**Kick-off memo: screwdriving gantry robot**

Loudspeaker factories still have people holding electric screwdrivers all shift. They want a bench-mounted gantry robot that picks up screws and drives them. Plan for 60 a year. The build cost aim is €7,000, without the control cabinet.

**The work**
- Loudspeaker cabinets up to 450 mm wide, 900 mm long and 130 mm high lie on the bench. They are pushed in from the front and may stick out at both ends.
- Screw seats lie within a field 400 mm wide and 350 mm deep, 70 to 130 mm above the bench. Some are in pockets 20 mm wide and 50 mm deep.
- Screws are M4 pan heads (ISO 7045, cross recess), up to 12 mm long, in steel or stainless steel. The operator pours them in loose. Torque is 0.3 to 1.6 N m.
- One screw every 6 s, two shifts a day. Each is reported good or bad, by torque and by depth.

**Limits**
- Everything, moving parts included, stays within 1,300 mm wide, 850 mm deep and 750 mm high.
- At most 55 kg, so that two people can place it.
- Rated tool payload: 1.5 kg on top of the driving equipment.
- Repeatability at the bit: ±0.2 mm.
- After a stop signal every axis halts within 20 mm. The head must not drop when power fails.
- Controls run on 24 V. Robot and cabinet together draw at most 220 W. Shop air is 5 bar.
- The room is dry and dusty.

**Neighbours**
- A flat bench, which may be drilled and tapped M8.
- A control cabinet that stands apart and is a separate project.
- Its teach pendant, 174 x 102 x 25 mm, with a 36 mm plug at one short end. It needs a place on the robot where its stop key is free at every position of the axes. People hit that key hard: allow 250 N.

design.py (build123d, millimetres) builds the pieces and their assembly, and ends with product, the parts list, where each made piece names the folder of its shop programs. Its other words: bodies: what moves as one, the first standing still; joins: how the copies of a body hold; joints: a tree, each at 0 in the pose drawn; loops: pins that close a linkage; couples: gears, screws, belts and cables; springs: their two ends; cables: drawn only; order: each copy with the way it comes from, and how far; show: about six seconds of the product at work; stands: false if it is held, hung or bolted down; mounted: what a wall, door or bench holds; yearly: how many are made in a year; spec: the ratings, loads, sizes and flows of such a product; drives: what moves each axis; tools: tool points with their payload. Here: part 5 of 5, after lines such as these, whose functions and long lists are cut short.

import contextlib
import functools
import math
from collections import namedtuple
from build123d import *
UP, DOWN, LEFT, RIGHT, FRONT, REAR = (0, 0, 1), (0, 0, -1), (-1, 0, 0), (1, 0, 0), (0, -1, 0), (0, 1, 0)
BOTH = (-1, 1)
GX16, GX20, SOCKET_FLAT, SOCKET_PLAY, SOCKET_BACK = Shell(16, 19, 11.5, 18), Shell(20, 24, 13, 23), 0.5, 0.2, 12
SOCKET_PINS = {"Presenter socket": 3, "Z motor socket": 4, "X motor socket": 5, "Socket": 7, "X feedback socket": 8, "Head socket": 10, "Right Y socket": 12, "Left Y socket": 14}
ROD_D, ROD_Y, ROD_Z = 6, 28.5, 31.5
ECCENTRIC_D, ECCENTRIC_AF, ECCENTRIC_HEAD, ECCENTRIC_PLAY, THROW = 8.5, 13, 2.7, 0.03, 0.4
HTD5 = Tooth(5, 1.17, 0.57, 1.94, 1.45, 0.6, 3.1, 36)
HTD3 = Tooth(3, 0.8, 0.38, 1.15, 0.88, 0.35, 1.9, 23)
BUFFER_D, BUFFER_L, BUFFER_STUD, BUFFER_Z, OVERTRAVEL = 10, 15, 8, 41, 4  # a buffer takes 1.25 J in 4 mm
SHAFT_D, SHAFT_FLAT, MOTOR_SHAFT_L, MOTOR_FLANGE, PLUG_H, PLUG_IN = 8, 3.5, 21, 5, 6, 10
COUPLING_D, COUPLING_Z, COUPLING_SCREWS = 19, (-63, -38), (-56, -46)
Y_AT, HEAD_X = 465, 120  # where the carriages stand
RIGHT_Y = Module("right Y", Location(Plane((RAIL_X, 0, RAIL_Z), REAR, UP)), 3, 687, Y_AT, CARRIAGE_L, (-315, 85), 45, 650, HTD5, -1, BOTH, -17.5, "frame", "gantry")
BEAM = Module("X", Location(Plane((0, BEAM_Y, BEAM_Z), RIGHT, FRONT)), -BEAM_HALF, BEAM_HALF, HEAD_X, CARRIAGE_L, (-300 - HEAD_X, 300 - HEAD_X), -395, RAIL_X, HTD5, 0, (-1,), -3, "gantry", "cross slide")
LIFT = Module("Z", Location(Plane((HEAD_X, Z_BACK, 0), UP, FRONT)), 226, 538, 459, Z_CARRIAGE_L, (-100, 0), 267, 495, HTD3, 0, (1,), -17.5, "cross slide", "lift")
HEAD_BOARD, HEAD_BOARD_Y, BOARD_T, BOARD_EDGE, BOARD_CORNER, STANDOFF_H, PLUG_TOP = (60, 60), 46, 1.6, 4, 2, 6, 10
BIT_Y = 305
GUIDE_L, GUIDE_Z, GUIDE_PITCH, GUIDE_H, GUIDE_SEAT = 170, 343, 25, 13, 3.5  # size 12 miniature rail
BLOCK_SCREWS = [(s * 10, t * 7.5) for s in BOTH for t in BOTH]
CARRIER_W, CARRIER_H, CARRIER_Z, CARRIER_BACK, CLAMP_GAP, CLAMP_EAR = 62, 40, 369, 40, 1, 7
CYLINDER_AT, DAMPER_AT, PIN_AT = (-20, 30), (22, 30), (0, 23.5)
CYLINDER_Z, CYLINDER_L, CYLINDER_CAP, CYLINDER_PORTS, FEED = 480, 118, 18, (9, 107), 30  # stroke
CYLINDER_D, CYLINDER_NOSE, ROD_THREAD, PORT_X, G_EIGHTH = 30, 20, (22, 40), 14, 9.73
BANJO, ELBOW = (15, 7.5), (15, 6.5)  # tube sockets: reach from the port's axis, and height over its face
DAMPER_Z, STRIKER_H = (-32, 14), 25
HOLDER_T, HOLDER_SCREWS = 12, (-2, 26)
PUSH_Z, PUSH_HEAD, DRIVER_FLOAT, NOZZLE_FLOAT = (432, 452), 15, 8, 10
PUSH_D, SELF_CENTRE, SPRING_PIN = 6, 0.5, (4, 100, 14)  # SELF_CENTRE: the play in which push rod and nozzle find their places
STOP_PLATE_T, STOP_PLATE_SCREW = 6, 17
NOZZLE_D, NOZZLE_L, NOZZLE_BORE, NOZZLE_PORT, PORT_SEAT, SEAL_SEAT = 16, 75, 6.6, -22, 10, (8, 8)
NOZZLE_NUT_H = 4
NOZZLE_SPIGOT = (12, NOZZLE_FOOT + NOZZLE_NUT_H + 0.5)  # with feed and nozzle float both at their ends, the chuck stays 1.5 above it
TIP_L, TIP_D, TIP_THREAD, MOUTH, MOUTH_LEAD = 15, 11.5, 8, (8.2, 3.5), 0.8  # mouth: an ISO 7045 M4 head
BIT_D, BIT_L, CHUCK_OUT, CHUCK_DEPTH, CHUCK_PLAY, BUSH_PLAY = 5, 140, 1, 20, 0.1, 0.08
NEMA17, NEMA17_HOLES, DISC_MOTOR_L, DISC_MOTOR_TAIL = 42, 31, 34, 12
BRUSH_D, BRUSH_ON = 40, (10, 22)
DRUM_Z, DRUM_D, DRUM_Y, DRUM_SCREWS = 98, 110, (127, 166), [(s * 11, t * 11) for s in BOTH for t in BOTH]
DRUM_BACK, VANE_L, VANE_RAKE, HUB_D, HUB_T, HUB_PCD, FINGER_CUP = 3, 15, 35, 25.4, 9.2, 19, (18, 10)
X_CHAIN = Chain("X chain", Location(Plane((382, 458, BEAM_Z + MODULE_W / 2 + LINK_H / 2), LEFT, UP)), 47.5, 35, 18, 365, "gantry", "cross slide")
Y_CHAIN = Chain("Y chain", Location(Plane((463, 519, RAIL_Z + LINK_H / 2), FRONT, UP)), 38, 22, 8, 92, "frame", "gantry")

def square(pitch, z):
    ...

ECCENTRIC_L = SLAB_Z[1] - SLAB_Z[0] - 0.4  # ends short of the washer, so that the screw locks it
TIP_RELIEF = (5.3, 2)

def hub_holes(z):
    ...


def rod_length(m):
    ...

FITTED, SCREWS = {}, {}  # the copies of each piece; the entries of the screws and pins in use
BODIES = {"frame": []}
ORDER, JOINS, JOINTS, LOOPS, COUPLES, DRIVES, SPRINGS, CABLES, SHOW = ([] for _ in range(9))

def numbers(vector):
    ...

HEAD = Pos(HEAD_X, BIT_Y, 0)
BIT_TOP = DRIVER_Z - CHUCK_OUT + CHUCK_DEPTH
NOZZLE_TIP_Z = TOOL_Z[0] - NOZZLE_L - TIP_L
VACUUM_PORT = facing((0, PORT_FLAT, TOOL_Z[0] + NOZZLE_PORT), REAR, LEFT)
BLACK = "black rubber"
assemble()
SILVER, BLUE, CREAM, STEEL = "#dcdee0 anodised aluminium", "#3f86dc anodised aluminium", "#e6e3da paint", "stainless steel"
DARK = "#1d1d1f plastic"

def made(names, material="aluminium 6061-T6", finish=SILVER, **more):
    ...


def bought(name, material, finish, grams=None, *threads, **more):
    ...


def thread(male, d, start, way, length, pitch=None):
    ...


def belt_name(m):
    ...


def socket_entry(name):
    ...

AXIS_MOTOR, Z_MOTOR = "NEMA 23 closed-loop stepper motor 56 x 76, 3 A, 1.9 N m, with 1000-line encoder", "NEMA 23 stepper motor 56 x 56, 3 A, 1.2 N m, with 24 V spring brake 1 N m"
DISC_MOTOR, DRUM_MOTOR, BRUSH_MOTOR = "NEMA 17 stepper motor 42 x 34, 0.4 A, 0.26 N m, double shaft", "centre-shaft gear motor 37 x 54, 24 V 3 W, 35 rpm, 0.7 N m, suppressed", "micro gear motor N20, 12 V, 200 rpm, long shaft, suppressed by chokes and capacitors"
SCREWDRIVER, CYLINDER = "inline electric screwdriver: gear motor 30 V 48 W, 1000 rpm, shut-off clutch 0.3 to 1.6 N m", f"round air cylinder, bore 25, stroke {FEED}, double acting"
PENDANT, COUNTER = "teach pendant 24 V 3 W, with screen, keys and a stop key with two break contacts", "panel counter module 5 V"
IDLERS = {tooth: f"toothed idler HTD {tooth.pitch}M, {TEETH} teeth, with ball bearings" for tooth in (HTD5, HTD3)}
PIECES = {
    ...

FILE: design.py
    **made("Cylinder holder", threads=[thread(False, 10, (*DAMPER_AT, CYLINDER_Z), DOWN, HOLDER_T, 1)]),
    **made("Right rail, Left rail, Beam, Z channel", "aluminium 6063-T6", set=True),
    **made("Beam spine, Rail cover, Beam cover, Z cover, Carriage, Z carriage, X clamp cap", "aluminium 6063-T6"),
    **made("End cap, Z top cap", finish=BLUE),
    **made("Chain tray, Box cover, Box lid, Pendant cradle", "aluminium 5052-H32"),
    **made("Right socket bracket, Left socket bracket", "mild steel S235", "#1d1d1f paint"),
    **made("Y chain bracket", "mild steel S235", "zinc steel"),
    **made("X chain bracket", finish="#1d1d1f anodised aluminium"),
    **made("Hood front, Hood face, Hood rear, Hood side", "steel DC01", CREAM),
    **made("Drive shaft", "steel C45", "ground steel"),
    **made("Eccentric nut", "free-cutting steel 11SMnPb30", "blackened steel", threads=[thread(False, 5, (THROW, 0, ECCENTRIC_HEAD), DOWN, ECCENTRIC_HEAD + ECCENTRIC_L)]),
    **made("Push rod", "stainless steel 303", STEEL, threads=[thread(True, 5, (0, 0, CARRIER_Z - 9), UP, 7.5), thread(False, 10, (0, 0, PUSH_Z[1]), DOWN, 13, 1.25)]),
    **made("Nozzle body", "stainless steel 303", STEEL, threads=[thread(False, 12, (0, 0, -NOZZLE_L), UP, TIP_THREAD + 1, 1), thread(True, 12, (0, 0, NOZZLE_SPIGOT[1]), DOWN, NOZZLE_NUT_H + 1.5, 1)]),
    **made("Nozzle tip", "stainless steel 303", STEEL, threads=[thread(True, 12, (0, 0, TIP_RELIEF[1]), UP, TIP_THREAD - TIP_RELIEF[1], 1)]),
    **made("Index disc, Feed rail", "stainless steel 303", STEEL),
    **made("Hold down, Catch plate, Leaf strip", "stainless steel 304", STEEL),
    **made("Leaf spring", "stainless spring steel 301", STEEL),
    **made("Driver spring, Nozzle spring", "spring steel", "blackened steel"),
    **made("Hopper, Drum", "PA12", "#3a3a3c plastic"),
    **made("Lid", "acrylic", "#a98a5e plastic"),
    **made("Head board, Feeder board", "FR4", "green"),
    **SCREWS,
    "Washer": {"bought": "ISO7089 M5"},
    "Lock nut": {"bought": "ISO7040 M5"},
    "Rod nut": {"bought": "ISO4035 M10x1.25"},
    "Damper nut": {"bought": "ISO4035 M10x1"},
    "Clinch nut": {"bought": "CLINCH M4"},
    "Bearing inner ring": {"bought": "BEARING 608"},
    "Bearing outer ring": {"bought": "BEARING 608"},
    "Roller washer": bought("thick washer DIN 7349, 5.3 x 15 x 2", "steel", "zinc steel"),
    "Bore circlip": bought("bore circlip DIN 472 22 x 1, groove 23 x 1.1", "spring steel", "blackened steel", 1, flexible=True),
    "Nozzle nut": bought("panel nut M12 x 1", "brass", "nickel", None, thread(False, 12, (0, 0, 0), UP, NOZZLE_NUT_H, 1)),
    "Large socket nut": bought("panel nut M20 x 1", "brass", "nickel", None, thread(False, 20, (0, 0, 0), UP, 3, 1)),
    "Cylinder nut": bought("cylinder nose nut M22 x 1.5", "steel", "zinc steel", None, thread(False, 22, (0, 0, 0), UP, 7, 1.5)),
    "Socket nut": bought("panel nut M16 x 1", "brass", "nickel", None, thread(False, 16, (0, 0, 0), UP, 2.5, 1)),
    "Standoff": bought("male-female hexagon standoff M3 x 6 + 6", "brass", "brass", None, thread(True, 3, (0, 0, 0), DOWN, 6), thread(False, 3, (0, 0, STANDOFF_H), DOWN, 5)),
    "Striker": bought("male-female hexagon standoff M5 x 25 + 8, steel", "steel", "zinc steel", None, thread(True, 5, (0, 0, 0), DOWN, 8)),
    "Limit screw": bought("shoulder screw 5 x 16, M4", "steel", STEEL, None, thread(True, 4, (0, 0, -STOP_PLATE_T - NOZZLE_FLOAT), DOWN, 6.5)),
    "Bush": bought("dry-running polymer bush 5 D11 x 8 x 8", "acetal (POM)", "#3a3a3c plastic"),
    "Box grommet": bought("rubber grommet 22 x 18, 2 mm panel", "rubber", BLACK),
    "Spine grommet": bought("rubber grommet 20 x 12, 4 mm panel", "rubber", BLACK),
    "Spring pin": bought(f"hardened and ground shaft {SPRING_PIN[0]} m6, {SPRING_PIN[1]} long", "bearing steel", "ground steel"),
    **{f"{chain.name} tie": bought("cable tie 2.5 x 100", "PA6", DARK, flexible=True) for chain in (Y_CHAIN, X_CHAIN)},
    **{f"{axis} guide rod": bought(f"hardened and ground shaft {ROD_D} h6, {rod_length(m)} long", "bearing steel", "ground steel") for axis, m in (("Y", RIGHT_Y), ("X", BEAM), ("Z", LIFT))},
    **{f"{axis} belt": bought(belt_name(m), "rubber", BLACK, flexible=True) for axis, m in (("Y", RIGHT_Y), ("X", BEAM), ("Z", LIFT))},
    "Track roller": bought("grooved track roller SG15, 5 x 17 x 8, with ball bearing", "bearing steel", "ground steel", 9),
    "Buffer": bought("polyurethane buffer 10 x 15, 90 Shore A, with stud M4", "rubber", BLACK, 3, thread(True, 4, (0, 0, 0), DOWN, BUFFER_STUD)),
    "Home sensor": bought("slotted optical sensor 24 V, NPN, with lead", "PC", DARK, 4),
    "Pulley": bought("timing pulley HTD 5M, 20 teeth, bore 8", "aluminium", "aluminium", None, thread(False, 4, (SHAFT_D / 2, 0, 0), RIGHT, 9)),
    "Z pulley": bought("timing pulley HTD 3M, 20 teeth, bore 8", "aluminium", "aluminium", None, thread(False, 4, (SHAFT_D / 2, 0, 0), RIGHT, 3.7)),
    "Idler": bought(IDLERS[HTD5], "aluminium", "aluminium"),
    "Idler sleeve": bought(IDLERS[HTD5], "bearing steel", "ground steel"),
    "Z idler": bought(IDLERS[HTD3], "aluminium", "aluminium"),
    "Z idler sleeve": bought(IDLERS[HTD3], "bearing steel", "ground steel"),
    "Coupling": bought("jaw coupling 19 x 25, bores 8, 3 N m", "aluminium", "aluminium", 18, *[thread(False, 4, (SHAFT_D / 2, 0, z), RIGHT, 5.5) for z in COUPLING_SCREWS]),
    "Axis motor": bought(AXIS_MOTOR, "steel", "black paint", 1170),
    "Axis motor shaft": bought(AXIS_MOTOR, "steel", "ground steel"),
    "Z motor": bought(Z_MOTOR, "steel", "black paint", 990),
    "Z motor shaft": bought(Z_MOTOR, "steel", "ground steel"),
    "Chain link": bought("cable chain link 16 x 25, pitch 28, closed outside, with shelf", "PA6-GF30", DARK),
    "Chain fixed end": bought("cable chain end bracket with eyes, 16 x 25", "PA6-GF30", DARK),
    "Chain moving end": bought("cable chain end bracket with pins, 16 x 25", "PA6-GF30", DARK),
    **{name: socket_entry(name) for name in SOCKET_PINS},
    "Air inlet": bought("push-in bulkhead union, 6 mm tube, 10 bar", "brass", "nickel", 18, thread(True, 16, (0, 0, 0), UP, GX16.length, 1)),
    "Guide rail": bought(f"miniature profile rail 12, {GUIDE_L} long", "bearing steel", "ground steel", 110),
    "Guide block": bought("miniature profile rail carriage 12, 2.84 kN", "bearing steel", "ground steel", 34, *[thread(False, 3, (x, y, GUIDE_H), DOWN, 3.5) for y, x in BLOCK_SCREWS]),
    "Feed cylinder": bought(CYLINDER, "stainless steel", "chrome", 150, thread(True, 22, (0, 0, 0), DOWN, CYLINDER_NOSE, 1.5), thread(False, G_EIGHTH, (-PORT_X, 0, CYLINDER_PORTS[0]), RIGHT, 7, 0.907)),
    "Feed cylinder cap": bought(CYLINDER, "aluminium", "#26272a paint", 30, thread(False, G_EIGHTH, (-PORT_X, 0, CYLINDER_PORTS[1]), RIGHT, 7, 0.907)),
    "Piston rod": bought(CYLINDER, "steel", "chrome", 70, thread(True, 10, (0, 0, -ROD_THREAD[0]), DOWN, ROD_THREAD[1] - ROD_THREAD[0], 1.25)),
    "Speed controller": bought("one-way speed controller G1/8, throttles the exhaust, with release button for trapped air, 4 mm tube, swivelling", "brass", "nickel", 18, thread(True, G_EIGHTH, (0, 0, 0), DOWN, 6, 0.907)),
    "Vacuum elbow": bought("miniature push-in elbow M5, 4 mm tube, swivelling", "brass", "nickel", 4, thread(True, 5, (0, 0, 0), DOWN, 3.5)),
    "Shock absorber": bought("miniature shock absorber M10 x 1", "steel", "blackened steel", 25, thread(True, 10, (0, 0, DAMPER_Z[0]), UP, DAMPER_Z[1] - DAMPER_Z[0], 1)),
    "Screwdriver": bought(SCREWDRIVER, "ABS", "#f2801c plastic", 420),
    "Screwdriver nose": bought(SCREWDRIVER, "steel", "#1d1d1f paint", 80),
    "Screwdriver chuck": bought(SCREWDRIVER, "steel", "ground steel", 30),
    "Screwdriver collar": bought(SCREWDRIVER, "zinc", "nickel", 6),
    "Screwdriver lead": bought(SCREWDRIVER, "PVC", DARK, 20),
    "Bit": bought("screwdriver bit PH2, shank 5, 140 long", "tool steel", "ground steel"),
    "Feed sensor": bought("miniature inductive sensor 24 V, NPN, range 2.5, with lead", "PC", "#c9cbcd plastic", 5),
    "Valve unit": bought("valve manifold 24 V 3 W: 5/3 valve with closed centre, piloted at supply pressure, with regulator, vacuum ejector with valve, filter and vacuum switch", "aluminium", "#8d9094 paint", 290),
    "Disc motor": bought(DISC_MOTOR, "steel", "black paint", 215, *[thread(False, 3, at, DOWN, 4.5) for at in square(NEMA17_HOLES, 0)]),
    "Disc motor shaft": bought(DISC_MOTOR, "steel", "ground steel"),
    "Drum motor": bought(DRUM_MOTOR, "steel", "zinc steel", 170, *[thread(False, 3, (x, y, 0), DOWN, 5) for x, y in DRUM_SCREWS]),
    "Drum motor shaft": bought(DRUM_MOTOR, "steel", "ground steel"),
    "Brush motor": bought(BRUSH_MOTOR, "steel", "zinc steel", 9, *[thread(False, 1.6, (s * 4.5, 0, 0), DOWN, 2.6) for s in BOTH]),
    "Brush motor shaft": bought(BRUSH_MOTOR, "steel", "ground steel", 1.5),
    "Brush": bought("nylon wheel brush 40 x 12, brass hub, bore 3", "brass", DARK, 12, thread(False, 3, (1.5, 0, sum(BRUSH_ON) / 2), RIGHT, 4.5)),
    "Drum hub": bought("mounting hub 25.4 x 9.2, bore 6, M3 holes", "aluminium", "aluminium", None, thread(False, 3, (3, 0, HUB_T / 2), RIGHT, HUB_D / 2 - 3), *[thread(False, 3, at, UP, HUB_T) for at in hub_holes(0)]),
    "Vibrator": bought("vibration motor 24 V 1.5 W, 3000 rpm, unbalance 25 g mm, with foot", "steel", "zinc steel", 35),
    "Light barrier head": bought("through-beam light barrier head 5 V, with lead", "PC", "#5a7fb4 plastic", 2),
    "Counter": bought(COUNTER, "ABS", "#4f86c6 plastic", 12),
    "Counter display": bought(COUNTER, "PC", "#4b5560 plastic", 1),
    "Power switch": bought("snap-in rocker switch 21 x 15, 6 A", "PA6", DARK, 4),
    "Pendant": bought(PENDANT, "ABS", "#474c52 plastic", 260),
    "Pendant screen": bought(PENDANT, "PC", "#7c888c plastic", 30),
    "Pendant number keys": bought(PENDANT, "ABS", "#e58a4e plastic", 6),
    "Pendant jog keys": bought(PENDANT, "ABS", "#5b93c9 plastic", 5),
    "Pendant stop key": bought(PENDANT, "ABS", "#c0392b plastic", 1),
    "Pendant plug": bought(PENDANT, "PVC", DARK, 25),
}

product = {
    "name": "Screwdriving gantry robot",
    "yearly": 60,
    "pieces": PIECES,
    "bodies": BODIES,
    "joins": JOINS,
    # The ranges are those of the modules, from buffer to buffer; the controller keeps to their travel. Over the presenter the controller limits Z.
    "joints": JOINTS,
    "loops": LOOPS,
    "couples": COUPLES,
    "drives": DRIVES,
    "springs": SPRINGS,
    "cables": CABLES,
    "order": ORDER,
    "show": SHOW,
    "tools": [{"on": "Bit-1", "at": [HEAD_X, BIT_Y, BIT_TOP - BIT_L], "payload_kg": 1.5}],
    "stands": False,
    "mounted": ["Right base-1", "Left base-1"],
    # The watts are the cabinet's, and the volts are those of boards, valves and sensors; the motors have 36 and 30
    "spec": {"grams": 45000, "volts": 24, "watts": 220, "flows": [{"of": "air", "bar": 0.6, "in": [HEAD_X + 3, BIT_Y, NOZZLE_TIP_Z + 2], "out": numbers((HEAD * VACUUM_PORT * Pos(ELBOW[0] - 2, 0, ELBOW[1])).position), "bore": 0.6}]},
}
